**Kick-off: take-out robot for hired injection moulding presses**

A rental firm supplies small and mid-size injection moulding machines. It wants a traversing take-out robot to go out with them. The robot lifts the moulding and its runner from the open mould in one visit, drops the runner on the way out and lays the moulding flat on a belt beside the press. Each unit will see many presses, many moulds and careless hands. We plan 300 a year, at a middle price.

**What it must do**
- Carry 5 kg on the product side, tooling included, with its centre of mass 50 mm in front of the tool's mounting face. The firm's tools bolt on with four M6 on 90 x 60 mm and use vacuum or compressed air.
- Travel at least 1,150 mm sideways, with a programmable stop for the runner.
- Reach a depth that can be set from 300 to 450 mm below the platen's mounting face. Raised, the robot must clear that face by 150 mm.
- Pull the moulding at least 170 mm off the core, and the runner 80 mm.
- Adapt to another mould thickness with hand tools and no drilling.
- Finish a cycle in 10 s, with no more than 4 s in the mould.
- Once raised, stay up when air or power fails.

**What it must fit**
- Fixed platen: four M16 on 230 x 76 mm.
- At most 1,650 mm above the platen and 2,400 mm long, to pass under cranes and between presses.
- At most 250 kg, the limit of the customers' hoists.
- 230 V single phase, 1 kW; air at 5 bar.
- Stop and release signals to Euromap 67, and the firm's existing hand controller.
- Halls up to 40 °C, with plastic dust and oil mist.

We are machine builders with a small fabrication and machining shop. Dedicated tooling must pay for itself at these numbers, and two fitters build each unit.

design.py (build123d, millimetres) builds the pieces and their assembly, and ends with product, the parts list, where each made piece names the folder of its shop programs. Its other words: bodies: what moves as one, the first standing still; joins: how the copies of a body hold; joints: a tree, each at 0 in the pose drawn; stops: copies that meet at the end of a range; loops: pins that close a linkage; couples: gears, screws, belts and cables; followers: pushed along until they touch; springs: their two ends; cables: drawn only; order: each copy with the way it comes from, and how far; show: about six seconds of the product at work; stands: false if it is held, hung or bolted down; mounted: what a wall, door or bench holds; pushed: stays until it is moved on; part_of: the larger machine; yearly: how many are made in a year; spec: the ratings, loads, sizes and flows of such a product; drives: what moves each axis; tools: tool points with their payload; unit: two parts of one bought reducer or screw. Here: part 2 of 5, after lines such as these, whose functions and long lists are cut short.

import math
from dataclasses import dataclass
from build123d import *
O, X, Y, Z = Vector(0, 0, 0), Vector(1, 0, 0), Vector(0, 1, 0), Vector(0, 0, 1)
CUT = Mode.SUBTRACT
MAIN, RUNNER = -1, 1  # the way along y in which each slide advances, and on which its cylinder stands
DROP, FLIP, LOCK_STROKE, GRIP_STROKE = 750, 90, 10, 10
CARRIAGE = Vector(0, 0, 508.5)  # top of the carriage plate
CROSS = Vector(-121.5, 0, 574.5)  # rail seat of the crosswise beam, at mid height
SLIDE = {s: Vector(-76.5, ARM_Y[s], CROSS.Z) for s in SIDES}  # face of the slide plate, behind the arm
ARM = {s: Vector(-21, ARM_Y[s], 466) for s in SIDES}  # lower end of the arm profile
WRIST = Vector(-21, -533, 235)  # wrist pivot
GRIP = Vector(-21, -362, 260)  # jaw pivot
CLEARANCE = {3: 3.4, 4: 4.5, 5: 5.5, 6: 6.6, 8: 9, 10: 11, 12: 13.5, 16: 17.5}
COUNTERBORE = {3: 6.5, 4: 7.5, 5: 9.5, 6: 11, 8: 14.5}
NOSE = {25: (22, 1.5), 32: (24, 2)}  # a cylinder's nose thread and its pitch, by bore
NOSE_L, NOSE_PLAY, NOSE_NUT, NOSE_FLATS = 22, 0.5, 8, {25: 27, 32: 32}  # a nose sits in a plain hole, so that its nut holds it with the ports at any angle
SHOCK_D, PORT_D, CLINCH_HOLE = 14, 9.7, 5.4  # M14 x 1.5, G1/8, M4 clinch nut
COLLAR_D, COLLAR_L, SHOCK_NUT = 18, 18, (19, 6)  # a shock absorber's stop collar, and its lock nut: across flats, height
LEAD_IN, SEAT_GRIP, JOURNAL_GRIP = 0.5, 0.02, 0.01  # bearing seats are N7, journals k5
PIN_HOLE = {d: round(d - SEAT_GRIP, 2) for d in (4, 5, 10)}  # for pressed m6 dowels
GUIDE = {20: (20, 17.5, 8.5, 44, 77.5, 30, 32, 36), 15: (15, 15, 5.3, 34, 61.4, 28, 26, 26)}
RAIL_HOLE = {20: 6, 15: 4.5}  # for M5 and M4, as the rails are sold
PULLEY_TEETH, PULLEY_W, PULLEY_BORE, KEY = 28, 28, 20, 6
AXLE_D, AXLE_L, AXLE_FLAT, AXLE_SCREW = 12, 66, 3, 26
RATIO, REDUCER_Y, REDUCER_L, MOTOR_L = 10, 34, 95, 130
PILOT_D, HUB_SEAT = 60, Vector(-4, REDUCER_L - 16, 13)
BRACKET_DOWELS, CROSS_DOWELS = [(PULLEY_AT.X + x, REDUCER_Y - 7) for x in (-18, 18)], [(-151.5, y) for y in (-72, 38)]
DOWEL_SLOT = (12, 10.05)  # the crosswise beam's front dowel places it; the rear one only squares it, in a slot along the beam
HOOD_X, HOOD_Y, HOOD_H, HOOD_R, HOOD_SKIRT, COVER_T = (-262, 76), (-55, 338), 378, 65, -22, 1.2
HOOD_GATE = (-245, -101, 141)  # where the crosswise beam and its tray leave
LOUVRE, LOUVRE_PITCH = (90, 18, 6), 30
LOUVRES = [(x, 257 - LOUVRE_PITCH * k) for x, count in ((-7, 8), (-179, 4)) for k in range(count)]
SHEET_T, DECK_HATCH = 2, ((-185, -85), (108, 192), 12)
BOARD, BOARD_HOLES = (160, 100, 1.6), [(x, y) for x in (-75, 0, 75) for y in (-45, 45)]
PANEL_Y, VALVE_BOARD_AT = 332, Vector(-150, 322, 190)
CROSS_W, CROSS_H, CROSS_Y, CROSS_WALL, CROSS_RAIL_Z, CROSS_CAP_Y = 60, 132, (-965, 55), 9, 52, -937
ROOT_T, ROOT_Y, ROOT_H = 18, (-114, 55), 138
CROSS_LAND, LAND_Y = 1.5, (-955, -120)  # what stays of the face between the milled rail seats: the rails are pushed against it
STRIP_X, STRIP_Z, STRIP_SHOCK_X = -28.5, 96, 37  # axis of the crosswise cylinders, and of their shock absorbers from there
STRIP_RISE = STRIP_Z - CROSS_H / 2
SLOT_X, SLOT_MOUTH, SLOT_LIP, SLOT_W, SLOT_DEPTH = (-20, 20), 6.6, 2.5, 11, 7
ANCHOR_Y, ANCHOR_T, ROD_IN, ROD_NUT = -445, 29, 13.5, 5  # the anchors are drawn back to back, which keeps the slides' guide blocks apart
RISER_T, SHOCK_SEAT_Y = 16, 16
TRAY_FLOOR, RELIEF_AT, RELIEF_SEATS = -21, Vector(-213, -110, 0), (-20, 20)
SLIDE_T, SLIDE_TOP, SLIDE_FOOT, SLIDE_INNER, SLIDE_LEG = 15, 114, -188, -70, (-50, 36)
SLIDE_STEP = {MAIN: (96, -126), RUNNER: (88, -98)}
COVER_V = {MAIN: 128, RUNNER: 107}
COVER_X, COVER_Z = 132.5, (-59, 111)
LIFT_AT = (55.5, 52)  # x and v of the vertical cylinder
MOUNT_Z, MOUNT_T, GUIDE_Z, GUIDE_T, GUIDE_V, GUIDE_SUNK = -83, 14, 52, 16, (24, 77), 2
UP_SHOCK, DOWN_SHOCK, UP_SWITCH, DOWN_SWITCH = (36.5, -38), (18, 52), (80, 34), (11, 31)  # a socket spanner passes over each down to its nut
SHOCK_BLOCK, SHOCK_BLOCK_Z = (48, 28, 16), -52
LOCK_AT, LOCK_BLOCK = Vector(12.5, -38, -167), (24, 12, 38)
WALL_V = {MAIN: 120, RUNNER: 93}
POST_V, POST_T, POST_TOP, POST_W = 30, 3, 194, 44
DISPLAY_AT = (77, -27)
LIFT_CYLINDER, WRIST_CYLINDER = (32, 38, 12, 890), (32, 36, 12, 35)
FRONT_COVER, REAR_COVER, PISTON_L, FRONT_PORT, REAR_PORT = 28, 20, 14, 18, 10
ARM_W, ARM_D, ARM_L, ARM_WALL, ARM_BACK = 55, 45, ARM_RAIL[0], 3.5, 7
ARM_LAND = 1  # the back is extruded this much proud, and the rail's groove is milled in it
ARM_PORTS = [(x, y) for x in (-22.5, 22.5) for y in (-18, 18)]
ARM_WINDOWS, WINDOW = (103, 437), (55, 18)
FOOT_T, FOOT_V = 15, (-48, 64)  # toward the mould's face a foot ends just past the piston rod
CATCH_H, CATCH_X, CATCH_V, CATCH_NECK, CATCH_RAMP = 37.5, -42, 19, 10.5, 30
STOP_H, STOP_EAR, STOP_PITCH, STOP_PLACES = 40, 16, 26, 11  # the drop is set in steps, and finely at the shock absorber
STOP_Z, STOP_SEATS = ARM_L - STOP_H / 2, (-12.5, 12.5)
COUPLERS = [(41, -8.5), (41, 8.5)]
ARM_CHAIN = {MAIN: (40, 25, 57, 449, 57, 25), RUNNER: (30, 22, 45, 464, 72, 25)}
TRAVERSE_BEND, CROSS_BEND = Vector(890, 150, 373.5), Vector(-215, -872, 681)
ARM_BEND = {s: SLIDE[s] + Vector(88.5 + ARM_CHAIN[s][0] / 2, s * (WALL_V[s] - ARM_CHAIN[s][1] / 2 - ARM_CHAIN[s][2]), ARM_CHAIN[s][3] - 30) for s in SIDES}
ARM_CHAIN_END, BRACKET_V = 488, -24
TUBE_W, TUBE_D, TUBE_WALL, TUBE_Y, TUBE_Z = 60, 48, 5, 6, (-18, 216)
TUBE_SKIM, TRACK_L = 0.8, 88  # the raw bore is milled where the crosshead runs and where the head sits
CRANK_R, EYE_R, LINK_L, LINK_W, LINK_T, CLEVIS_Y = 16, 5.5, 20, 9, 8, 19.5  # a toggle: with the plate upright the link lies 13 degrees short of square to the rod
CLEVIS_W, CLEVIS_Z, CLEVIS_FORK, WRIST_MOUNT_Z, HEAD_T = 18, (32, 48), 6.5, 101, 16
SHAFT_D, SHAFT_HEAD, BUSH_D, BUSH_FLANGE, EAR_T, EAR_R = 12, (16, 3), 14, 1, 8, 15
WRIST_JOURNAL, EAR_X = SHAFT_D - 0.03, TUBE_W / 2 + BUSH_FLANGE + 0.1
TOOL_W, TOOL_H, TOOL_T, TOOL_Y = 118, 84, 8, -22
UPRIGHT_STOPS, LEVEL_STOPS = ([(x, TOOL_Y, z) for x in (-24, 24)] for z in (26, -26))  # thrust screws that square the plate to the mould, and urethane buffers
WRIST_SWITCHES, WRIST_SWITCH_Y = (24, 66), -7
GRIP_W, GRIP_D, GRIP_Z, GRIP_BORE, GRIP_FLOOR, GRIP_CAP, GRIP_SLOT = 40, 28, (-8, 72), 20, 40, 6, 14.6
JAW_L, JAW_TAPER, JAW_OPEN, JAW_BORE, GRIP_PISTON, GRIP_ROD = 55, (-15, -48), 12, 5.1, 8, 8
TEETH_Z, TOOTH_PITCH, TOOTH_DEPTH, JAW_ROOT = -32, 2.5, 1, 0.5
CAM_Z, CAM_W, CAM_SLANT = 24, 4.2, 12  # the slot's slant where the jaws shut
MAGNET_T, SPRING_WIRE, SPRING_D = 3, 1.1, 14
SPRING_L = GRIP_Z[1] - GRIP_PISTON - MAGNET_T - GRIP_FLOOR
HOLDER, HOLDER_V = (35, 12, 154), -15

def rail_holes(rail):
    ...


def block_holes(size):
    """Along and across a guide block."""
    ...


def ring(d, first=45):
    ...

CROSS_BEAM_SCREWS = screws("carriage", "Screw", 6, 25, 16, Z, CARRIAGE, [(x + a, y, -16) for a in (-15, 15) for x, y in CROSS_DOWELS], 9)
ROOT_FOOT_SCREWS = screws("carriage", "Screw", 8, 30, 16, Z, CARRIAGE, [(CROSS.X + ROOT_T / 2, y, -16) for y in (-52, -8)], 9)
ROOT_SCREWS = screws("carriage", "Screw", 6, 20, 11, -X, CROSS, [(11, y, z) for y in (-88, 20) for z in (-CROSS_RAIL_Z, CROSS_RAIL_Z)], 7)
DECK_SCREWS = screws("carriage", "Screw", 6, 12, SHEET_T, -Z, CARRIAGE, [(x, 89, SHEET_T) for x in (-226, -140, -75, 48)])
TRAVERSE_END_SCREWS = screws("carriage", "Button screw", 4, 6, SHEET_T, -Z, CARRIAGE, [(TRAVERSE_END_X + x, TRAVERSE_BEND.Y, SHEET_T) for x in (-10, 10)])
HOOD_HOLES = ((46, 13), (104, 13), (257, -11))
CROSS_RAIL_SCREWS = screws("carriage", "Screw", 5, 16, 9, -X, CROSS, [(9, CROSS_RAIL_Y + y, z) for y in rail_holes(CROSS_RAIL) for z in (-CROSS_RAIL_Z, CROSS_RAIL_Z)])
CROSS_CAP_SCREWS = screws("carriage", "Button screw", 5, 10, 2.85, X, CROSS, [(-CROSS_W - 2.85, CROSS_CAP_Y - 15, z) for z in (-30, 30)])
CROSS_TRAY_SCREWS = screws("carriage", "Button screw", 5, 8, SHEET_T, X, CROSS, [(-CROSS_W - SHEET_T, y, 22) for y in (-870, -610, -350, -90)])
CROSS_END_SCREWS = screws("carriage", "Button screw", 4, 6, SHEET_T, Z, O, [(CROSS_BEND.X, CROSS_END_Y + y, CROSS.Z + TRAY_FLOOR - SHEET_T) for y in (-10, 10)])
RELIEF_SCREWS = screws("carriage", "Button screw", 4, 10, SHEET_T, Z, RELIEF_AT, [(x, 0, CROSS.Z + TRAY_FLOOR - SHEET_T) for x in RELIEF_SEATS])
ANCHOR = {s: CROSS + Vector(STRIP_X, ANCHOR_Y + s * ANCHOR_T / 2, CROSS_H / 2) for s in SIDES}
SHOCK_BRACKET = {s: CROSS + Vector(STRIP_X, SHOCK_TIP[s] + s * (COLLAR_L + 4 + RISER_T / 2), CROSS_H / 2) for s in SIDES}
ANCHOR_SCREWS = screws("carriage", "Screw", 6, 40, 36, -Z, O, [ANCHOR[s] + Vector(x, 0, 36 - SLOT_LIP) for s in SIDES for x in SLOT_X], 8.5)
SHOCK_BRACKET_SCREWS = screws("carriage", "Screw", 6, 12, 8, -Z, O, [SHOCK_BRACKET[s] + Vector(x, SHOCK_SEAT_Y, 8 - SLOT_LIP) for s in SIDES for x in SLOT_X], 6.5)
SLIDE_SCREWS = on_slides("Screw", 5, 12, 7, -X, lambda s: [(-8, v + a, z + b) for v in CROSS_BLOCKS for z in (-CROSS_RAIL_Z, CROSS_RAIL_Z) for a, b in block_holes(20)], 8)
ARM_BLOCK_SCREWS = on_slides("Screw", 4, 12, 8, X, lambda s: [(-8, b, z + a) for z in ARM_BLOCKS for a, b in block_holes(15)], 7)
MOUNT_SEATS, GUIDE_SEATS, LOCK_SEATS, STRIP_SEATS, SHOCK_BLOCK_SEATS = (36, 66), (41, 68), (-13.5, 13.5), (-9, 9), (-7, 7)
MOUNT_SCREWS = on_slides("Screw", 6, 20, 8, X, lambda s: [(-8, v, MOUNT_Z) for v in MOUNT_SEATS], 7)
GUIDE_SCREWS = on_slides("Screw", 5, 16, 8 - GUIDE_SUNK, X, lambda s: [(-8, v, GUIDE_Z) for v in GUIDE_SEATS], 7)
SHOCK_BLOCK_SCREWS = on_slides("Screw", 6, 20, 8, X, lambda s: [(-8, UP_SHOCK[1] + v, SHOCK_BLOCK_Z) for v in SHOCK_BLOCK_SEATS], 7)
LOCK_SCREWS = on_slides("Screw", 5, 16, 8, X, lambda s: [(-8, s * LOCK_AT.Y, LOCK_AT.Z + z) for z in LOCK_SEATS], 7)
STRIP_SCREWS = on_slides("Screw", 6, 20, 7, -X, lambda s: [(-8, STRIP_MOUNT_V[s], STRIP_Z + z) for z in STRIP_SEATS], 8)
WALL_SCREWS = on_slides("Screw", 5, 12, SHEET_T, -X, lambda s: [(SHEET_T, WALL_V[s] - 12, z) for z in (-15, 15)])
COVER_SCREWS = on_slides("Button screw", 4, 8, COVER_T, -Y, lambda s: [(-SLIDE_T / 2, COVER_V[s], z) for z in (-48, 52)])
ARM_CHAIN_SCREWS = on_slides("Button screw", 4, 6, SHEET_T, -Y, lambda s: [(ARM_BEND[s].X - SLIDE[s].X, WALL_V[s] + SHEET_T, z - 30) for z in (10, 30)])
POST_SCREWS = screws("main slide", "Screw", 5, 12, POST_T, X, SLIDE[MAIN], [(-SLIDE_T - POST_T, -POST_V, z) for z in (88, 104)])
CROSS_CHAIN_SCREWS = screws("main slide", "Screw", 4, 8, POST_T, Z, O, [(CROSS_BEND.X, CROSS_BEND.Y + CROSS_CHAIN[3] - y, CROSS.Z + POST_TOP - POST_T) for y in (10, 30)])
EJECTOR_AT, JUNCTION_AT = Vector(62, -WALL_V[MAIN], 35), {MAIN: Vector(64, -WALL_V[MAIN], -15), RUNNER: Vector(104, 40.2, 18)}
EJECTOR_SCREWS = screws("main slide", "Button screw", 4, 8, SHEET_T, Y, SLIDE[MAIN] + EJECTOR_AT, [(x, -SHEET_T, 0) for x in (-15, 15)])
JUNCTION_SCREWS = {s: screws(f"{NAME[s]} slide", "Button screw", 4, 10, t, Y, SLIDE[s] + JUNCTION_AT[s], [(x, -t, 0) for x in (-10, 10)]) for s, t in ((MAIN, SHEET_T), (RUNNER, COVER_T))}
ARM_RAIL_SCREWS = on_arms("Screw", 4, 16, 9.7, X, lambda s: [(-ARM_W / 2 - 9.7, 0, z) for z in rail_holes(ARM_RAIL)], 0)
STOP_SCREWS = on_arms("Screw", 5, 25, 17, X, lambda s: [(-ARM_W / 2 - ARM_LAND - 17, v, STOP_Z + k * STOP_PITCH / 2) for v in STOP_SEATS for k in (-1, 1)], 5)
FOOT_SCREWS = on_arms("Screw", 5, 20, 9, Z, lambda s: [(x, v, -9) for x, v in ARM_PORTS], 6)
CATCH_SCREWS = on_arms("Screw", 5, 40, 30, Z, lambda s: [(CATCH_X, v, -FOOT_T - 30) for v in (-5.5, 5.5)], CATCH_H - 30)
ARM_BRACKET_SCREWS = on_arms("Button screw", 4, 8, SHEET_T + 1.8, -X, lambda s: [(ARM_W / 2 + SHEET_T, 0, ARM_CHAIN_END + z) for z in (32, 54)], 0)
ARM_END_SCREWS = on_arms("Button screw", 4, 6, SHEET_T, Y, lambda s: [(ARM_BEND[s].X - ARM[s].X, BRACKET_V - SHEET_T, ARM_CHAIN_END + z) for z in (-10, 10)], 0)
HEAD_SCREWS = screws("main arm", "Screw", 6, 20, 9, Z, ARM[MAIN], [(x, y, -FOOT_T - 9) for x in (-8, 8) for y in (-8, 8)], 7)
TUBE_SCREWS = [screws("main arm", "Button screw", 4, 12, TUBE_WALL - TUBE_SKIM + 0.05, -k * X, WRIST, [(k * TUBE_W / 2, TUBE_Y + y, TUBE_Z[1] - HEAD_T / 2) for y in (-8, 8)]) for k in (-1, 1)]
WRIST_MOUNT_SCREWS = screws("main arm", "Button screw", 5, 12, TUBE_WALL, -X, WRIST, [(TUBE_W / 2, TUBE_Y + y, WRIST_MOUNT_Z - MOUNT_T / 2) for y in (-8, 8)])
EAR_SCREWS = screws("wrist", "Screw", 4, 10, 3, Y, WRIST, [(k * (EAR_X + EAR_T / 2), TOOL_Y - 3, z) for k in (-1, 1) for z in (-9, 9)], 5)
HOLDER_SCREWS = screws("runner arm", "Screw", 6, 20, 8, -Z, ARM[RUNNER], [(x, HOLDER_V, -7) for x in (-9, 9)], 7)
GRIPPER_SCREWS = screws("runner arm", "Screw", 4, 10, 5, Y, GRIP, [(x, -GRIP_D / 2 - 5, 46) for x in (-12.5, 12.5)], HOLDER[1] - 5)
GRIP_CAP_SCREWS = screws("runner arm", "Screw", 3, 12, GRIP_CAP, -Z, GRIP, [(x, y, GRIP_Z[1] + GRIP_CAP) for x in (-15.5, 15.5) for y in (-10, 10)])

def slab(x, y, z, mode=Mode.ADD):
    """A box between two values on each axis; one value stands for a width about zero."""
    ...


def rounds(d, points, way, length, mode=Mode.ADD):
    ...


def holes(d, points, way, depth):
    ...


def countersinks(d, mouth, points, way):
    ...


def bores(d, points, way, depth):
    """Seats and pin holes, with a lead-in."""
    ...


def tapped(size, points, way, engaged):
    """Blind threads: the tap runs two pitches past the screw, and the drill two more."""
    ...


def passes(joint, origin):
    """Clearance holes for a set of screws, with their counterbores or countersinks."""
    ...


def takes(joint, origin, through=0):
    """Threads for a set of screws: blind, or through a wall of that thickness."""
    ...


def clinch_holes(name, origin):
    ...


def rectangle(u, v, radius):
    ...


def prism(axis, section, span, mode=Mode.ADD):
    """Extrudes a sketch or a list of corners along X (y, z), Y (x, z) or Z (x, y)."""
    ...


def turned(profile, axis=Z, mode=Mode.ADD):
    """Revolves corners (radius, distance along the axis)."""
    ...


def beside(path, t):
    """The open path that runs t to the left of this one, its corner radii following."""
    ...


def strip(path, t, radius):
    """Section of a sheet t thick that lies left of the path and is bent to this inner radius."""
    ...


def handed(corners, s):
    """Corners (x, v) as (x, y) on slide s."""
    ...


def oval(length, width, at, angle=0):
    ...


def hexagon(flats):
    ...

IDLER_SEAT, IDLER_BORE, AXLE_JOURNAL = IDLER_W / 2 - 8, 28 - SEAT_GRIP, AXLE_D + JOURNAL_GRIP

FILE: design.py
def make_idler_axle():
    half = [(0, AXLE_L / 2), (AXLE_JOURNAL / 2 - LEAD_IN, AXLE_L / 2), (AXLE_JOURNAL / 2, AXLE_L / 2 - LEAD_IN), (AXLE_JOURNAL / 2, IDLER_SEAT), (7.5, IDLER_SEAT)]
    with BuildPart() as part:
        turned(half + [(r, -z) for r, z in half[::-1]], Y)
        for k in (-1, 1):
            for up in (-1, 1):
                slab(2 * AXLE_D, (k * 18.5, k * AXLE_L), (up * AXLE_FLAT, up * AXLE_D), CUT)
        holes(CLEARANCE[5], [(0, y, -AXLE_FLAT) for y in (-AXLE_SCREW, AXLE_SCREW)], Z, 2 * AXLE_FLAT)
    return part.part


def make_deck():
    """Carries the valves, the board and the hood behind the carriage plate."""
    left, right, t = HOOD_X[0] + COVER_T, HOOD_X[1] - COVER_T, SHEET_T
    a, b = left + 2 * t, right - 2 * t
    with BuildPart() as part:
        prism(Z, [(a, 30), (-236, 30), (-236, 62, 4), (46, 62, 4), (46, 30), (b, 30), (b, PANEL_Y - 2 * t), (a, PANEL_Y - 2 * t)], (0, t))
        prism(Y, strip([(left, 24), (left, 0), (right, 0), (right, 24)], t, t), (70, 200))
        for path in ([(left, 24), (left, 0), (a + 10, 0)], [(b - 10, 0), (right, 0), (right, 24)]):
            prism(Y, strip(path, t, t), (30, 70))
        prism(Y, strip([(right, -20), (right, t), (left, t), (left, -20)], t, t), (212, 320))
        prism(X, strip([(PANEL_Y - 20, 0), (PANEL_Y, 0), (PANEL_Y, 255)], t, t), (-245, 60))
        prism(Z, rectangle(*DECK_HATCH), (0, t), CUT)  # the chain's lines come up here
        for joint in (DECK_SCREWS, TRAVERSE_END_SCREWS):
            passes(joint, CARRIAGE)
        clinch_holes("Deck", CARRIAGE)
        holes(4.2, [(VALVE_BOARD_AT.X + x, PANEL_Y, VALVE_BOARD_AT.Z + z) for x, z in BOARD_HOLES], -Y, t)
    return part.part


HOOD_PATH = [(HOOD_Y[1], HOOD_SKIRT), (HOOD_Y[1], HOOD_H), (HOOD_Y[0], HOOD_H), (HOOD_Y[0], 0)]


def louvre_body(x, z, sunk):
    """One louvre's hood on the front wall: open below, falling to its other three sides."""
    length, width, height = LOUVRE
    y, low = HOOD_Y[0] + sunk, z - width / 2
    base = Wire.make_polygon([(x - length / 2, y, low), (x + length / 2, y, low), (x + length / 2, y, low + width), (x - length / 2, y, low + width)])
    with BuildPart() as body:
        prism(X, [(y, low), (y - height, low), (y, low + width)], (x - length / 2, x + length / 2))
        corners = [v.center() for v in base.vertices()]
        for k in (-1, 1):
            tip = Vector(x + k * (length / 2 - height), y - height, low)
            a, b = sorted((c for c in corners if k * (c.X - x) > 0), key=lambda c: c.Z)
            normal = (b - a).cross(tip - a)
            split(bisect_by=Plane(a, z_dir=normal * math.copysign(1, -k * normal.X)))
    return body.part


def make_hood(louvres=True):
    with BuildPart() as part:
        prism(X, strip(HOOD_PATH, COVER_T, HOOD_R - COVER_T), HOOD_X)
        slab(HOOD_GATE[:2], (HOOD_Y[0], HOOD_Y[0] + COVER_T), (0, HOOD_GATE[2]), CUT)
        for x, z in LOUVRES if louvres else ():
            add(louvre_body(x, z, 0))
            add(louvre_body(x, z, COVER_T), mode=CUT)
    return part.part


def make_hood_end():
    back, top, front, sill = beside([HOOD_PATH[0], (*HOOD_PATH[1], HOOD_R), (*HOOD_PATH[2], HOOD_R), HOOD_PATH[3]], COVER_T)
    with BuildPart() as part:
        prism(X, [back, top, front, sill, (207, 0, 3), (207, HOOD_SKIRT, 3)], (0, COVER_T))
        holes(CLEARANCE[4], [(0, y, z) for y, z in HOOD_HOLES], X, COVER_T)
    return part.part


# ---------------------------------------------------------------- crosswise beam
def t_slot(x):
    """Corners of a slot in the beam's top, from right to left."""
    top = CROSS_H / 2
    half = [(SLOT_MOUTH / 2, top, 0.4), (SLOT_MOUTH / 2, top - SLOT_LIP, 0.4), (SLOT_W / 2, top - SLOT_LIP, 0.4), (SLOT_W / 2, top - SLOT_DEPTH, 0.4)]
    return [(x + u, z, r) for u, z, r in half] + [(x - u, z, r) for u, z, r in half[::-1]]


CROSS_FACE = [(0, CROSS_RAIL_Z + 10.5), (0, CROSS_H / 2, 3)]
CROSS_OUTLINE = [(-CROSS_W, -CROSS_H / 2, 3), *((x, -z, *r) for x, z, *r in CROSS_FACE[::-1]), *((CROSS_LAND, k * CROSS_FACE[0][1]) for k in (-1, 1)), *CROSS_FACE,
                 *(corner for x in SLOT_X[::-1] for corner in t_slot(STRIP_X + x)), (-CROSS_W, CROSS_H / 2, 3)]
CROSS_VOIDS = [rectangle((5 - CROSS_W, -CROSS_WALL), span, 2) for span in ((2, CROSS_H / 2 - SLOT_DEPTH - 3), (CROSS_WALL - CROSS_H / 2, -2))]


DOWEL_HOLE_AT, DOWEL_SLOT_AT = (Vector(x - CROSS.X, y, -CROSS_H / 2) for x, y in CROSS_DOWELS)


def make_cross_beam():
    with BuildPart() as part:
        prism(Y, CROSS_OUTLINE, CROSS_Y)
        for void in CROSS_VOIDS:
            prism(Y, void, CROSS_Y, CUT)
        slab((0, CROSS_LAND), CROSS_Y, CROSS_H, CUT)
        slab((0, CROSS_LAND), LAND_Y, 2 * CROSS_RAIL_Z - GUIDE[20][0])
        for joint in (CROSS_RAIL_SCREWS, ROOT_SCREWS, CROSS_BEAM_SCREWS, CROSS_CAP_SCREWS, CROSS_TRAY_SCREWS):
            takes(joint, CROSS, CROSS_WALL + 2)
        bores(10, [DOWEL_HOLE_AT], Z, CROSS_WALL)
        prism(Z, oval(*DOWEL_SLOT, (DOWEL_SLOT_AT.X, DOWEL_SLOT_AT.Y), 90), (DOWEL_SLOT_AT.Z, DOWEL_SLOT_AT.Z + CROSS_WALL), CUT)
        chamfer(part.edges(Select.LAST).group_by(Axis.Z)[0], LEAD_IN)
    return part.part


def make_root_bracket():
    with BuildPart() as part:
        prism(X, rectangle(ROOT_Y, (-CROSS_H / 2, ROOT_H - CROSS_H / 2), 1), (0, ROOT_T))
        passes(ROOT_SCREWS, CROSS)
        takes(ROOT_FOOT_SCREWS, CROSS)
    return part.part


def make_cross_tray():
    floor = TRAY_FLOOR - SHEET_T
    with BuildPart() as part:
        prism(Y, strip([(-CROSS_W - 62, 6), (-CROSS_W - 62, floor), (-CROSS_W, floor), (-CROSS_W, 34)], SHEET_T, SHEET_T), (-935, -60))
        for joint in (CROSS_TRAY_SCREWS, CROSS_END_SCREWS, RELIEF_SCREWS):
            passes(joint, CROSS)
    return part.part


def make_rod_anchor():
    """Sets the line on which an arm goes down: it holds the crosswise piston rod, locked by a nut, and the shock absorber that ends the return."""
    x, low, top = STRIP_SHOCK_X + 12, STRIP_RISE - 12, STRIP_RISE + 12
    with BuildPart() as part:
        prism(Y, [(-27, 0), (27, 0), (27, low, 6.2), (x, low, 4), (x, top, 4), (-27, top, 1)], ANCHOR_T)
        passes(ANCHOR_SCREWS, ANCHOR[MAIN])
        for d, x in ((10, 0), (SHOCK_D, STRIP_SHOCK_X)):  # M10 x 1.25, M14 x 1.5
            holes(d, [(x, -ANCHOR_T / 2, STRIP_RISE)], Y, ANCHOR_T)
    return part.part


def make_shock_bracket():
    """Sets the end of a crosswise working stroke."""
    x, top = STRIP_SHOCK_X, STRIP_RISE + 12
    with BuildPart() as part:
        prism(Y, [(-27, 0), (30, 0), (30, 12, 3.5), (x + 12, 12, 2), (x + 12, top, 4), (x - 14, top, 4), (x - 14, 12, 3.5), (-27, 12)], RISER_T)
        slab((-27, 30), (RISER_T / 2, SHOCK_SEAT_Y + 9), (0, 12))
        holes(SHOCK_D, [(x, -RISER_T / 2, STRIP_RISE)], Y, RISER_T)
        passes(SHOCK_BRACKET_SCREWS, SHOCK_BRACKET[MAIN])
    return part.part


# ---------------------------------------------------------------- slides
def slide_plate(s):
    outer, (inner_leg, outer_leg) = COVER_V[s] - COVER_T, sorted(s * y for y in SLIDE_LEG)
    shoulder = [(SLIDE_INNER, SLIDE_TOP, 2)] if s == MAIN else [(-36, SLIDE_TOP, 2), (-36, 76, 8.5), (SLIDE_INNER, 76, 2)]
    step_v, step_z = SLIDE_STEP[s]
    corners = [(SLIDE_INNER, -78, 2), (inner_leg, -78, 8.5), (inner_leg, SLIDE_FOOT, 4), (outer_leg, SLIDE_FOOT, 4), (outer_leg, step_z, 8.5), (step_v, step_z, 2), (step_v, -76, 8.5), (outer, -76, 2), (outer, SLIDE_TOP, 2), *shoulder]
    with BuildPart() as part:
        prism(X, [(s * v, *rest) for v, *rest in corners], (-SLIDE_T, 0))
        for joint in (SLIDE_SCREWS, ARM_BLOCK_SCREWS, MOUNT_SCREWS, GUIDE_SCREWS, SHOCK_BLOCK_SCREWS, LOCK_SCREWS, STRIP_SCREWS):
            passes(joint[s], SLIDE[s])
        seat = rectangle((GUIDE_V[0] - 7, GUIDE_V[1] + 7), (GUIDE_Z - GUIDE_T / 2 - 0.03, GUIDE_Z + GUIDE_T / 2 + 0.03), 5.2)
        prism(X, [(s * v, *rest) for v, *rest in seat], (-GUIDE_SUNK, 0), CUT)  # takes the shock absorber's blow off the barrel guide's screws
        takes(WALL_SCREWS[s], SLIDE[s], SLIDE_T)
        takes(COVER_SCREWS[s], SLIDE[s])
        if s == MAIN:
            takes(POST_SCREWS, SLIDE[s], SLIDE_T)
    return part.part


def make_main_slide_plate():
    return slide_plate(MAIN)


def make_runner_slide_plate():
    return slide_plate(RUNNER)


# The blocks that follow serve both slides: on the main slide they lie upside down.
def make_lift_mount():
    with BuildPart() as part:
        prism(Z, [(0, 26), (87, 26, 4), (87, 77, 20), (0, 77)], MOUNT_T)
        bores(NOSE[32][0] + NOSE_PLAY, [(*LIFT_AT, MOUNT_T / 2)], -Z, MOUNT_T)
        countersinks(NOSE[32][0] + NOSE_PLAY, NOSE[32][0] + NOSE_PLAY + 2 * LEAD_IN, [(*LIFT_AT, -MOUNT_T / 2)], Z)
        holes(8, [(*UP_SWITCH, MOUNT_T / 2)], -Z, MOUNT_T)
        tapped(6, [(0, v, 0) for v in MOUNT_SEATS], X, 12)
    return part.part


def make_barrel_guide():
    with BuildPart() as part:
        prism(Z, [(-GUIDE_SUNK, GUIDE_V[0]), (80, GUIDE_V[0], 12), (80, GUIDE_V[1], 20), (-GUIDE_SUNK, GUIDE_V[1])], GUIDE_T)
        bores(LIFT_CYLINDER[1] + 0.2, [(*LIFT_AT, GUIDE_T / 2)], -Z, GUIDE_T)
        countersinks(LIFT_CYLINDER[1] + 0.2, LIFT_CYLINDER[1] + 0.2 + 2 * LEAD_IN, [(*LIFT_AT, -GUIDE_T / 2)], Z)
        for d, at in ((SHOCK_D, DOWN_SHOCK), (8, DOWN_SWITCH)):
            holes(d, [(*at, GUIDE_T / 2)], -Z, GUIDE_T)
        tapped(5, [(-GUIDE_SUNK, v, 0) for v in GUIDE_SEATS], X, 10)
    return part.part


def make_shock_block():
    """Holds the shock absorber that the rising foot strikes, on the side away from the mould's face."""
    length, width, height = SHOCK_BLOCK
    with BuildPart() as part:
        prism(Z, [(0, -width / 2), (length, -width / 2, 8), (length, width / 2, 8), (0, width / 2)], height)
        holes(SHOCK_D, [(UP_SHOCK[0], 0, height / 2)], -Z, height)
        tapped(6, [(0, v, 0) for v in SHOCK_BLOCK_SEATS], X, 12)
    return part.part


def make_lock_block():
    length, width, height = LOCK_BLOCK
    with BuildPart() as part:
        slab((0, length), width, height)
        bores(SHOCK_D + 0.1, [(LOCK_AT.X, -width / 2, 0)], Y, width)
        tapped(5, [(0, 0, z) for z in LOCK_SEATS], X, 8)
    return part.part


def make_strip_mount():
    """Carries a crosswise cylinder by its nose, and strikes the shock absorbers at both ends."""
    x, d = CROSS.X + STRIP_X - SLIDE[MAIN].X + SLIDE_T, NOSE[25][0] + NOSE_PLAY
    end = x - STRIP_SHOCK_X - COLLAR_D / 2 - 2
    with BuildPart() as part:
        prism(Y, [(0, -18), (0, 18), (end, 18, 10), (end, -18, 10)], MOUNT_T)
        for k in (-1, 1):
            bores(d, [(x, k * MOUNT_T / 2, 0)], -k * Y, MOUNT_T / 2)
        tapped(6, [(0, 0, z) for z in STRIP_SEATS], -X, 13)
    return part.part


def chain_wall(s):
    v, t, notch = WALL_V[s] + SHEET_T, SHEET_T, 60 if s == MAIN else GUIDE_Z - GUIDE_T / 2 - 2
    reach = ARM_BEND[s].X - SLIDE[s].X + ARM_CHAIN[s][0] / 2
    with BuildPart() as part:
        prism(Z, handed(strip([(reach, v), (0, v), (0, v - 24)], t, t), s), (-40, 128 if s == MAIN else 120))
        prism(Y, [(-5, notch), (86, notch, 6), (86, 140), (-5, 140)], (s * (v - 30), s * v), CUT)
        for joint in (WALL_SCREWS[s], ARM_CHAIN_SCREWS[s], *((EJECTOR_SCREWS, JUNCTION_SCREWS[s]) if s == MAIN else ())):
            passes(joint, SLIDE[s])
    return part.part


def make_main_chain_wall():
    return chain_wall(MAIN)


def make_runner_chain_wall():
    return chain_wall(RUNNER)


def make_main_cover():
    v, z = DISPLAY_AT
    with BuildPart() as part:
        prism(Z, handed(strip([(COVER_X, 20), (COVER_X, COVER_V[MAIN]), (-SLIDE_T, COVER_V[MAIN])], COVER_T, 10), MAIN), COVER_Z)
        slab((COVER_X - COVER_T, COVER_X), (-v - 15.2, -v + 15.2), (z - 18.2, z + 12.2), CUT)
        passes(COVER_SCREWS[MAIN], SLIDE[MAIN])
    return part.part


def make_runner_cover():
    inner, bend = JUNCTION_AT[RUNNER].Y - COVER_T, ARM_BEND[RUNNER] - SLIDE[RUNNER]
    width, thick, radius, *_ = ARM_CHAIN[RUNNER]
    edge, floor = bend.X + width / 2 + 3.5, bend.Z - DROP / 2 + radius - thick / 2 - 6
    with BuildPart() as part:
        prism(Z, strip([(84, inner), (COVER_X, inner), (COVER_X, COVER_V[RUNNER]), (-SLIDE_T, COVER_V[RUNNER])], COVER_T, 2), COVER_Z)
        prism(Y, [(80, floor), (edge, floor, 6), (edge, COVER_Z[1]), (80, COVER_Z[1])], (inner, inner + COVER_T), CUT)  # at full drop the chain's bend comes down to 6 above this edge
        passes(COVER_SCREWS[RUNNER], SLIDE[RUNNER])
        passes(JUNCTION_SCREWS[RUNNER], SLIDE[RUNNER])
    return part.part


def make_chain_post():
    """Carries the end of the crosswise chain from the main slide."""
    far, near = (CROSS_BEND.X - SLIDE[MAIN].X + k * POST_W / 2 for k in (-1, 1))
    with BuildPart() as part:
        prism(Y, strip([(-SLIDE_T, 79), (-SLIDE_T, POST_TOP), (-50, POST_TOP)], POST_T, POST_T), (-POST_V - 15, -POST_V + 15))
        prism(Z, [(-50, 15 - POST_V), (far, 15 - POST_V, 6), (far, -170, 4), (near, -170, 4), (near, -15 - POST_V, 8), (-50, -15 - POST_V)], (POST_TOP - POST_T, POST_TOP))
        passes(POST_SCREWS, SLIDE[MAIN])
        passes(CROSS_CHAIN_SCREWS, SLIDE[MAIN])
    return part.part


# ---------------------------------------------------------------- arms
def mirrored(half):
    return half + [(u, -v, *r) for u, v, *r in half[::-1]]


FACE, FLANK = ARM_W / 2, ARM_D / 2
ARM_OUTLINE = mirrored([(FACE - 6.8, 5.5, 0.5), (FACE - 1.8, 5.5, 0.5), (FACE - 1.8, 3.1, 0.4), (FACE, 3.1, 0.4), (FACE, FLANK, 2), (-FACE - ARM_LAND, FLANK, 2)])
ARM_VOID = mirrored([(FACE - 9.3, 8, 1.5), (FACE - ARM_WALL, 8, 1), (FACE - ARM_WALL, 13.5, 1), (18, 13.5, 2), (18, FLANK - ARM_WALL, 1), (-18, FLANK - ARM_WALL, 1), (-18, 15.5, 0.8), (ARM_BACK - FACE, 15.5, 0.8)])


def make_arm_profile():
    with BuildPart() as part:
        prism(Z, ARM_OUTLINE, (0, ARM_L))
        prism(Z, ARM_VOID, (0, ARM_L), CUT)
        slab((-FACE - ARM_LAND, -FACE), GUIDE[15][0] + 0.05, (0, ARM_L), CUT)
        holes(4.2, ARM_PORTS, Z, ARM_L)
        holes(5, ARM_PORTS, Z, 13)
        takes(ARM_RAIL_SCREWS[RUNNER], ARM[RUNNER], ARM_BACK)
        holes(5, [(-FACE - ARM_LAND, v, STOP_Z + STOP_PITCH * (0.5 - k)) for k in range(STOP_PLACES + 1) for v in STOP_SEATS], X, ARM_LAND + ARM_BACK + 2)
        for z in ARM_WINDOWS:
            prism(X, oval(*WINDOW, (0, z), 90), (FACE - 10, FACE), CUT)
    return part.part


def make_depth_stop():
    """Straddles the rail; its ear lands on the shock absorber and trips the switch beside it."""
    with BuildPart() as part:
        prism(X, mirrored([(-20, STOP_H / 2, 2), (20, STOP_H / 2, 2), (20, STOP_EAR / 2, 6.5), (DOWN_SHOCK[1] + COLLAR_D / 2 + 1, STOP_EAR / 2, 2)]), (-22, 0))
        slab((-15.5, 0), 16, STOP_H, CUT)
        passes(STOP_SCREWS[RUNNER], ARM[RUNNER] + Vector(-FACE - ARM_LAND, 0, STOP_Z))
    return part.part


def arm_foot(s):
    ear = [(30, -17, 3.5), (51, -17, 5), (51, 17, 5), (30, 17, 3.5)] if s == MAIN else []
    (inner, outer), tab = FOOT_V, CATCH_X - 10
    corners = [(-30, inner, 4), (-8, inner, 4), (-8, -25.5, 3.2), (30, -25.5, 2), *ear, (30, outer, 6), (-30, outer, 6), (-30, CATCH_NECK, 3.2), (tab, CATCH_NECK, 2), (tab, -CATCH_NECK, 2), (-30, -CATCH_NECK, 3.2)]
    with BuildPart() as part:
        prism(Z, handed(corners, s), (-FOOT_T, 0))
        holes(CLEARANCE[10], [(0, s * LIFT_AT[1])], -Z, FOOT_T)
        passes(FOOT_SCREWS[s], ARM[s])
        takes(CATCH_SCREWS[s], ARM[s], FOOT_T)
        if s == MAIN:
            takes(HEAD_SCREWS, ARM[s], FOOT_T)
            holes(10, COUPLERS, -Z, FOOT_T)  # M10 x 1
        else:
            passes(HOLDER_SCREWS, ARM[s])
    return part.part


def make_main_foot():
    return arm_foot(MAIN)


def make_runner_foot():
    return arm_foot(RUNNER)


def make_catch():
    """The drop lock's pin goes under it. Pushed up without air, it wedges the pin back with its ramp and latches."""
    ramp = (CATCH_V - CATCH_NECK) / math.tan(math.radians(CATCH_RAMP))
    half = [(CATCH_V, -CATCH_H), (CATCH_V, -ramp, 4), (CATCH_NECK, 0)]
    with BuildPart() as part:
        prism(X, half + [(-v, *rest) for v, *rest in half[::-1]], 17)
        passes(CATCH_SCREWS[RUNNER], ARM[RUNNER] + Vector(CATCH_X, 0, -FOOT_T))
    return part.part


def arm_bracket(s):
    reach, v = ARM_BEND[s].X - ARM[s].X + ARM_CHAIN[s][0] / 2 + 2, BRACKET_V - SHEET_T
    with BuildPart() as part:
        prism(Z, handed(strip([(FACE, 10), (FACE, v), (reach, v)], SHEET_T, SHEET_T), s), (ARM_CHAIN_END - 22, ARM_CHAIN_END + 64))
        passes(ARM_BRACKET_SCREWS[s], ARM[s])
        passes(ARM_END_SCREWS[s], ARM[s])
    return part.part


def make_main_chain_bracket():
    return arm_bracket(MAIN)


def make_runner_chain_bracket():
    return arm_bracket(RUNNER)

# ---------------------------------------------------------------- wrist
TUBE_FRONT, TUBE_BACK, TUBE_BEVEL = TUBE_Y - TUBE_D / 2, TUBE_Y + TUBE_D / 2, 8
WRIST_PORTS = (WRIST_MOUNT_Z + FRONT_PORT, WRIST_MOUNT_Z + WRIST_CYLINDER[3] + FRONT_COVER + REAR_COVER + PISTON_L - REAR_PORT)


def tube_bore(grow):
    """The tube's inside along x and y, grown by so much on each side."""
    x = TUBE_W / 2 - TUBE_WALL + grow
    return (-x, x), (TUBE_FRONT + TUBE_WALL - grow, TUBE_BACK - TUBE_WALL + grow)


TRACKS, HEAD_SEAT = rectangle(CLEVIS_W + 23, tube_bore(TUBE_SKIM)[1], 10.5), rectangle(*tube_bore(TUBE_SKIM), 6.3)


def make_wrist_tube():
    """Tipped level, the tool plate's buffers land on its lower end."""
    low, high = TUBE_Z
    with BuildPart() as part:
        slab(TUBE_W, (TUBE_FRONT, TUBE_BACK), TUBE_Z)
        slab(*tube_bore(0), TUBE_Z, CUT)
        prism(Z, TRACKS, (low, low + TRACK_L), CUT)
        prism(Z, HEAD_SEAT, (high - HEAD_T, high), CUT)
        prism(X, [(TUBE_FRONT, low), (TUBE_FRONT + TUBE_BEVEL, low), (TUBE_FRONT, low + TUBE_BEVEL)], TUBE_W, CUT)
        for k in (-1, 1):
            bores(BUSH_D, [(k * TUBE_W / 2, 0, 0)], -k * X, TUBE_WALL)
        for joint in (*TUBE_SCREWS, WRIST_MOUNT_SCREWS):
            passes(joint, WRIST)
        holes(7, [(0, TUBE_FRONT, 0)], Y, TUBE_WALL)  # the crank's cross pin goes in here
        holes(17, [(0, TUBE_BACK, z) for z in WRIST_PORTS], -Y, TUBE_WALL)
        holes(8, [(-TUBE_W / 2, WRIST_SWITCH_Y, z) for z in WRIST_SWITCHES], X, TUBE_WALL)  # M8 x 1
    return part.part


def make_wrist_head():
    with BuildPart() as part:
        prism(Z, rectangle(*tube_bore(TUBE_SKIM - 0.05), 6.5), (-HEAD_T, 0))
        passes(HEAD_SCREWS, WRIST + Z * TUBE_Z[1])
        for joint in TUBE_SCREWS:
            takes(joint, WRIST + Z * TUBE_Z[1])
    return part.part


def make_wrist_mount():
    """Screwed to one wall of the raw tube, and well clear of the others."""
    (left, _), across = tube_bore(-0.8)
    with BuildPart() as part:
        prism(Z, rectangle((left, TUBE_W / 2 - TUBE_WALL), across, 2), (-MOUNT_T, 0))
        bores(NOSE[32][0] + NOSE_PLAY, [(0, TUBE_Y)], -Z, MOUNT_T)
        takes(WRIST_MOUNT_SCREWS, WRIST + Z * WRIST_MOUNT_Z)
    return part.part


def make_clevis():
    """A crosshead, drawn about its pin: it slides, greased, in the tube's tracks and keeps the toggle's side thrust off the piston rod."""
    (front, back), (low, high), eye = (y - CLEVIS_Y for y in tube_bore(TUBE_SKIM - 0.06)[1]), CLEVIS_Z, LINK_W / 2 + 0.5
    with BuildPart() as part:
        prism(X, [(back, -6, 2), (back, high, 2), (front, high, 2), (front, low, 2), (-eye, low, 3.2), (-eye, -6, 4)], CLEVIS_W)
        slab(LINK_T + 0.4, TUBE_D, (-6, CLEVIS_FORK), CUT)
        bores(PIN_HOLE[5], [(CLEVIS_W / 2, 0, 0)], -X, CLEVIS_W)
        holes(10, [(0, TUBE_Y - CLEVIS_Y, low)], Z, high - low)  # M10 x 1.25
    return part.part


def make_wrist_link():
    """Bearing bronze, greased, on hardened pins."""
    with BuildPart() as part:
        prism(X, oval(LINK_L + LINK_W, LINK_W, (0, LINK_L / 2), 90), LINK_T)
        holes(5.05, [(-LINK_T / 2, 0, z) for z in (0, LINK_L)], X, LINK_T)
    return part.part


def make_crank():
    """Drawn with its pin along +y."""
    with BuildSketch() as lever:
        Circle(10)
        add(oval(CRANK_R + 2 * EYE_R, 2 * EYE_R, (CRANK_R / 2, 0)))
        fillet([v for v in lever.vertices() if 7 < v.X < 9], 3.2)
    with BuildPart() as part:
        prism(X, lever.sketch, 22)
        slab(LINK_T + 0.4, (7.2, 30), 24, CUT)
        bores(SHAFT_D, [(11, 0, 0)], -X, 22)
        bores(PIN_HOLE[5], [(11, CRANK_R, 0)], -X, 22)
        bores(4, [(0, 0, -10)], Z, 20)
    return part.part


SHAFT_X, EAR_PINS = (-EAR_X - EAR_T - 2, EAR_X + EAR_T), (-EAR_X - EAR_T / 2, EAR_X + EAR_T / 2)


def make_wrist_shaft():
    """Slides in up to its head, and is turned by the slot until its pin holes are in line."""
    (tip, neck), (head, height), r = SHAFT_X, SHAFT_HEAD, WRIST_JOURNAL / 2
    top = neck + height
    with BuildPart() as part:
        turned([(0, tip), (r - LEAD_IN, tip), (r, tip + LEAD_IN), (r, neck), (head / 2, neck), (head / 2, top - LEAD_IN), (head / 2 - LEAD_IN, top), (0, top)], X)
        slab((top - 1.5, top), 2.4, head, CUT)
        holes(PIN_HOLE[4], [(x, 0, -SHAFT_D) for x in EAR_PINS], Z, 2 * SHAFT_D)
        holes(PIN_HOLE[4], [(0, -SHAFT_D, 0)], Y, 2 * SHAFT_D)
    return part.part


def make_wrist_ear():
    """Runs against the flange of its bush."""
    with BuildPart() as part:
        prism(X, [(TOOL_Y, -EAR_R), (EAR_R, -EAR_R, EAR_R - 0.5), (EAR_R, EAR_R, EAR_R - 0.5), (TOOL_Y, EAR_R)], (0, EAR_T))
        for x, way in ((0, X), (EAR_T, -X)):
            bores(SHAFT_D, [(x, 0, 0)], way, EAR_T / 2)
        bores(4, [(EAR_T / 2, 0, EAR_R)], -Z, 2 * EAR_R)
        tapped(4, [(EAR_T / 2, TOOL_Y, z) for z in (-9, 9)], Y, 7)
    return part.part


def make_tool_plate():
    w, h = TOOL_W / 2, TOOL_H / 2
    quarter = [(w - 14, 13, 10), (w + 2, 22, 12), (w - 2, h + 1, 13), (27, h + 1, 12), (17, 31, 8)]
    upper = quarter + [(-x, z, r) for x, z, r in quarter[::-1]]
    with BuildPart() as part:
        prism(Y, mirrored(upper), (TOOL_Y - TOOL_T, TOOL_Y))
        passes(EAR_SCREWS, WRIST)
        holes(6, [(x, TOOL_Y, z) for x in (-45, 45) for z in (-30, 30)], -Y, TOOL_T)  # the tool's four M6
        holes(5, [(x, TOOL_Y, z) for x in (-15, 15) for z in (-15, 15)], -Y, TOOL_T)
        holes(8, UPRIGHT_STOPS, -Y, TOOL_T)
        holes(4, LEVEL_STOPS, -Y, TOOL_T)
    return part.part


# ---------------------------------------------------------------- sprue gripper
REED_X, REED_DEPTH, SEAL_SEAT = -15.5, 24, 1.15  # the cap's 1.5 mm O-ring is squeezed by 23%


def make_gripper_holder():
    width, thick, length = HOLDER
    top = ARM[RUNNER] - Z * FOOT_T + Y * HOLDER_V
    with BuildPart() as part:
        slab(width, thick, (-length, 0))
        takes(HOLDER_SCREWS, top)
        passes(GRIPPER_SCREWS, top)
    return part.part


def make_gripper_body():
    low, high = GRIP_Z
    with BuildPart() as part:
        slab(GRIP_W, GRIP_D, GRIP_Z)
        prism(X, rectangle(GRIP_SLOT, (low - 10, GRIP_FLOOR - 5), 5.2), GRIP_W, CUT)
        holes(24, [(0, 0, high)], -Z, SEAL_SEAT)
        bores(GRIP_BORE, [(0, 0, high - SEAL_SEAT)], -Z, high - SEAL_SEAT - GRIP_FLOOR)
        holes(2, [(0, GRIP_D / 2, GRIP_FLOOR + 3)], -Y, 6)  # vents the spring's room
        holes(GRIP_ROD + 0.1, [(0, 0, GRIP_FLOOR)], -Z, 10)
        holes(PIN_HOLE[5], [(0, -GRIP_D / 2, 0)], Y, GRIP_D)
        holes(4.5, [(0, -GRIP_D / 2, CAM_Z)], Y, GRIP_D)  # the cam pin goes in here
        holes(4.1, [(REED_X, 0, high)], -Z, REED_DEPTH)
        takes(GRIP_CAP_SCREWS, GRIP)
        takes(GRIPPER_SCREWS, GRIP)
    return part.part


def make_gripper_cap():
    with BuildPart() as part:
        slab(GRIP_W, GRIP_D, (0, GRIP_CAP))
        passes(GRIP_CAP_SCREWS, GRIP + Z * GRIP_Z[1])
        holes(5, [O], Z, GRIP_CAP)  # M5 port
        holes(16, [O], Z, 1.5)  # lets the air onto the seated piston
        holes(4.1, [(REED_X, 0)], Z, GRIP_CAP)
    return part.part


PISTON_TOP, PISTON_SEAL = GRIP_Z[1], GRIP_Z[1] - GRIP_PISTON / 2
PISTON_PROFILE = [(0, PISTON_TOP), (GRIP_BORE / 2 - 0.55, PISTON_TOP), (GRIP_BORE / 2 - 0.05, PISTON_TOP - 0.5), (GRIP_BORE / 2 - 0.05, PISTON_SEAL + 1), (8.75, PISTON_SEAL + 1), (8.75, PISTON_SEAL - 1), (GRIP_BORE / 2 - 0.05, PISTON_SEAL - 1),
                  (GRIP_BORE / 2 - 0.05, PISTON_TOP - GRIP_PISTON), (GRIP_ROD / 2, PISTON_TOP - GRIP_PISTON), (GRIP_ROD / 2, CAM_Z - 4), (GRIP_ROD / 2 - 0.5, CAM_Z - 4.5), (0, CAM_Z - 4.5)]


def make_gripper_piston():
    with BuildPart() as part:
        turned(PISTON_PROFILE)
        for k in (-1, 1):
            slab(GRIP_ROD, (2 * k, GRIP_ROD * k), (0, GRIP_FLOOR), CUT)
        holes(PIN_HOLE[4], [(0, -2, CAM_Z)], Y, 4)
    return part.part


TOOTH_GROOVES = [TOOTH_PITCH * k for k in range(-5, 6)]


def cam_slot():
    """An arc that is steep at its shut end, for a hard grip and 2 mm of piston travel on the thinnest sprue. It runs on a little past both ends."""
    way = Y.rotate(Axis.Z, -CAM_SLANT)
    with BuildSketch() as sketch:
        with BuildLine():
            arc = TangentArc(Vector(2 - CAM_W / 2, CAM_Z - GRIP_STROKE) - way * 0.5, (Y * (CAM_Z + 0.3)).rotate(Axis.Z, -JAW_OPEN - 0.6), tangent=way)
        SlotArc(arc, CAM_W)
    return sketch.sketch


def make_jaw():
    """Drawn shut, as the jaw on the +x side. The cam pin runs down its slot and shuts it; its teeth lie across the sprue."""
    cheek, (neck, wide), r = GRIP_SLOT / 2 - 0.1, JAW_TAPER, JAW_ROOT
    with BuildPart() as part:
        prism(Y, [(-6, 6, 2), (-6, -5.5, 5), (3, -8, 3.2), (3, neck), (10.5, neck), (8.5, 6), (11, CAM_Z + 3.5, 4), (1, CAM_Z + 5, 4), (-6, 17)], 2 * cheek)
        prism(Y, [(3, neck), (3, TEETH_Z + 6, 8), (0, TEETH_Z), (0, -JAW_L), (6.5, -JAW_L, 1), (10.5, neck)], GRIP_D)
        for k in (-1, 1):
            prism(X, [(k * cheek, neck), *((k * GRIP_D / 2, z) for z in JAW_TAPER)], (-1, 12), CUT)
        prism(X, [(-GRIP_D, neck), (0.1, neck, r), (0.1, 6.5), (2.2, 6.5, r), (2.2, GRIP_FLOOR), (-GRIP_D, GRIP_FLOOR)], 30, CUT)  # for the other jaw and the piston rod
        for y in TOOTH_GROOVES:
            prism(Z, [(0, y - TOOTH_DEPTH), (TOOTH_DEPTH, y), (0, y + TOOTH_DEPTH)], (-JAW_L, TEETH_Z + 4), CUT)
        prism(Y, cam_slot(), (0, cheek), CUT)
        holes(JAW_BORE, [O], Y, cheek)
    return part.part


def make_gripper_spring():
    with BuildPart() as part:
        rounds(SPRING_D, [O], Z, SPRING_L)
        holes(SPRING_D - 2 * SPRING_WIRE, [O], Z, SPRING_L)
    return part.part


# ---------------------------------------------------------------- standard parts
def make_screw(kind):
    head, _, size = kind.rpartition(" M")
    d, length = map(float, size.split("x"))
    tip = [(0, -length), (0.39 * d, -length), (d / 2, 0.12 * d - length)]
    if head == "Screw":
        r, top = {3: 2.75, 4: 3.5, 5: 4.25, 6: 5, 8: 6.5, 12: 9}[d], d
        crown = [(d / 2, 0), (r, 0), (r, 0.9 * d), (0.9 * r, d)]
    elif head == "Button screw":
        r, top = 0.95 * d, 0.55 * d
        crown = [(d / 2, 0), (r, 0), (r, 0.08 * d), (0.86 * d, 0.22 * d), (0.42 * d, top)]
    else:
        top, crown = 0, [(d / 2, -0.62 * d), (1.12 * d, 0)]
    with BuildPart() as part:
        turned([*tip, *crown, (0, top)])
        prism(Z, hexagon((0.8 if head == "Screw" else 0.62) * d), (top - 0.4 * d, top), CUT)
    return part.part


def make_nut(d, flats, height):
    with BuildPart() as part:
        prism(Z, hexagon(flats), (0, height))
        holes(d, [O], Z, height)
    return part.part


def make_sleeve(bore, outside, length):
    """Bearing rings, standoffs and stop collars."""
    with BuildPart() as part:
        rounds(outside, [O], Z, length)
        holes(bore, [O], Z, length)
    return part.part


def make_dowel(d, length):
    with BuildPart() as part:
        turned([(0, 0), (0.4 * d, 0), (d / 2, 0.1 * d), (d / 2, length - 0.1 * d), (0.4 * d, length), (0, length)])
    return part.part


def make_bush():
    with BuildPart() as part:
        turned([(SHAFT_D / 2, -TUBE_WALL), (BUSH_D / 2 - 0.3, -TUBE_WALL), (BUSH_D / 2 + 0.015, 0.6 - TUBE_WALL), (BUSH_D / 2 + 0.015, 0), (10, 0), (10, BUSH_FLANGE), (SHAFT_D / 2 + 0.3, BUSH_FLANGE), (SHAFT_D / 2, BUSH_FLANGE - 0.3)])
    return part.part


def make_stop_screw():
    """From the tool plate's back; its pad bears on the wrist tube."""
    with BuildPart() as part:
        turned([(0, -TOOL_T), (4, -TOOL_T), (4, 2), (3, 2), (3, TUBE_FRONT - TOOL_Y), (0, TUBE_FRONT - TOOL_Y)])
        prism(Z, hexagon(4), (-TOOL_T, 3.5 - TOOL_T), CUT)
    return part.part


def make_clinch_nut():
    with BuildPart() as part:
        turned([(2, -0.9), (2.7, -0.9), (2.7, 0), (3.95, 0), (3.95, 2), (2, 2)])
    return part.part


def make_o_ring(bore, cord):
    with BuildPart() as part:
        Torus((bore + cord) / 2, cord / 2)
    return part.part


def make_key():
    with BuildPart() as part:
        prism(Z, oval(25, KEY, (0, 0), 90), KEY)
    return part.part


def make_gland():
    with BuildPart() as part:
        turned([(5, -8), (8, -8), (8, 0), (9.5, 0), (9.5, 3.5), (7.6, 3.5), (7.6, 5.5), (10.6, 5.5), (10.6, 19), (7.6, 25), (5, 25)])
    return part.part


# ---------------------------------------------------------------- linear guides
def rail_section(size, play=0):
    w, h = GUIDE[size][0] / 2 + play, GUIDE[size][1] + play
    half = [(w, 0), (w, 0.25 * h), (w - 2, 0.25 * h + 2), (w - 2, 0.68 * h - 2), (w, 0.68 * h - play), (w, h - 1), (w - 1, h)]
    return half + [(-u, v) for u, v in half[::-1]]


def make_rail(size, rail):
    screw, height, sink = size // 4 + (size == 15), GUIDE[size][1], GUIDE[size][2]
    with BuildPart() as part:
        prism(X, rail_section(size), (0, rail[0]))
        holes(RAIL_HOLE[size], [(x, 0) for x in rail_holes(rail)], Z, height)
        holes(COUNTERBORE[screw], [(x, 0, height) for x in rail_holes(rail)], -Z, sink)
    return part.part


def make_guide_block(size):
    _, _, _, width, length, height, _, _ = GUIDE[size]
    with BuildPart() as part:
        slab(0.65 * length, width, (4.5, height))
        slab(length, width - 1, (4.5, height - 1))
        prism(X, rail_section(size, 0.05), length, CUT)
        holes(5 if size == 20 else 4, [(*p, height) for p in block_holes(size)], -Z, 6.5)
        if size == 20:  # grease nipple
            rounds(8, [(length / 2, 0, height - 6)], X, 5)
            rounds(6, [(length / 2, 0, height - 6)], X, 12)
    return part.part


# ---------------------------------------------------------------- servo, reducer and belt; along +y
def make_reducer():
    with BuildPart() as part:
        rounds(PILOT_D - 0.03, [O], -Y, 3)
        rounds(80, [O], Y, REDUCER_L - 33)
        prism(Y, rectangle(80, 80, 6), (REDUCER_L - 33, REDUCER_L))
        holes(25.1, [(0, -3, 0)], Y, 33)
        holes(44.2, [(0, 30, 0)], Y, 14.2)
        holes(36, [(0, 44, 0)], Y, REDUCER_L)
        holes(40, [(0, REDUCER_L, 0)], -Y, 26)
        holes(10, [HUB_SEAT], -X, 40)  # for the key of the clamp hub
        holes(70.05, [(0, REDUCER_L, 0)], -Y, 4)
        holes(6, [(x, 0, z) for x, z in ring(70)], Y, 12)
        holes(5, [(x, REDUCER_L, z) for x, z in ring(90)], -Y, 15)
    return part.part


SHAFT_END = 1 - PULLEY_W / 2 - REDUCER_Y


def make_reducer_output():
    shoulder = PULLEY_W / 2 - REDUCER_Y
    with BuildPart() as part:
        turned([(0, SHAFT_END), (9.49, SHAFT_END), (9.99, SHAFT_END + 0.5), (9.99, shoulder), (12.5, shoulder), (12.5, 30.1), (22, 30.1), (22, 44.1), (0, 44.1)], Y)
        prism(Z, oval(25, KEY, (0, 0.5 - REDUCER_Y), 90), (6.5, 12), CUT)
        holes(6, [(0, SHAFT_END, 0)], Y, 16)
    return part.part


def make_reducer_input():
    with BuildPart() as part:
        turned([(0, 44.3), (17.95, 44.3), (17.95, REDUCER_L - 6), (9.5, REDUCER_L - 6), (9.5, REDUCER_L - 37), (0, REDUCER_L - 37)], Y)
        slab(1.5, (REDUCER_L - 37, REDUCER_L), (0, 20), CUT)
        holes(COUNTERBORE[4], [HUB_SEAT], -X, 15)
        holes(CLEARANCE[4], [HUB_SEAT], X, 4)
        holes(4, [HUB_SEAT], X, 15)
    return part.part


def make_servo_motor():
    """80 mm flange, 70 pilot, 90 bolt circle."""
    with BuildPart() as part:
        rounds(70, [O], -Y, 3)
        prism(Y, rectangle(80, 80, 6), (0, 8))
        prism(Y, [(40, 15), (15, 40), (-15, 40), (-40, 15), (-40, -15), (-15, -40), (15, -40), (40, -15)], (8, MOTOR_L - 28))
        rounds(72, [(0, MOTOR_L - 28, 0)], Y, 28)
        for y in (MOTOR_L - 45, MOTOR_L - 14):  # power and encoder plugs
            slab(22, (y - 9, y + 9), (30, 52))
        holes(CLEARANCE[5], [(x, 0, z) for x, z in ring(90)], Y, 8)
        holes(19.1, [(0, -3, 0)], Y, 18)
        holes(44.2, [(0, 15, 0)], Y, 75)
    return part.part


def make_servo_rotor():
    with BuildPart() as part:
        turned([(0, -35), (9.5, -35), (9.5, 15.1), (22, 15.1), (22, 89.9), (0, 89.9)], Y)
    return part.part
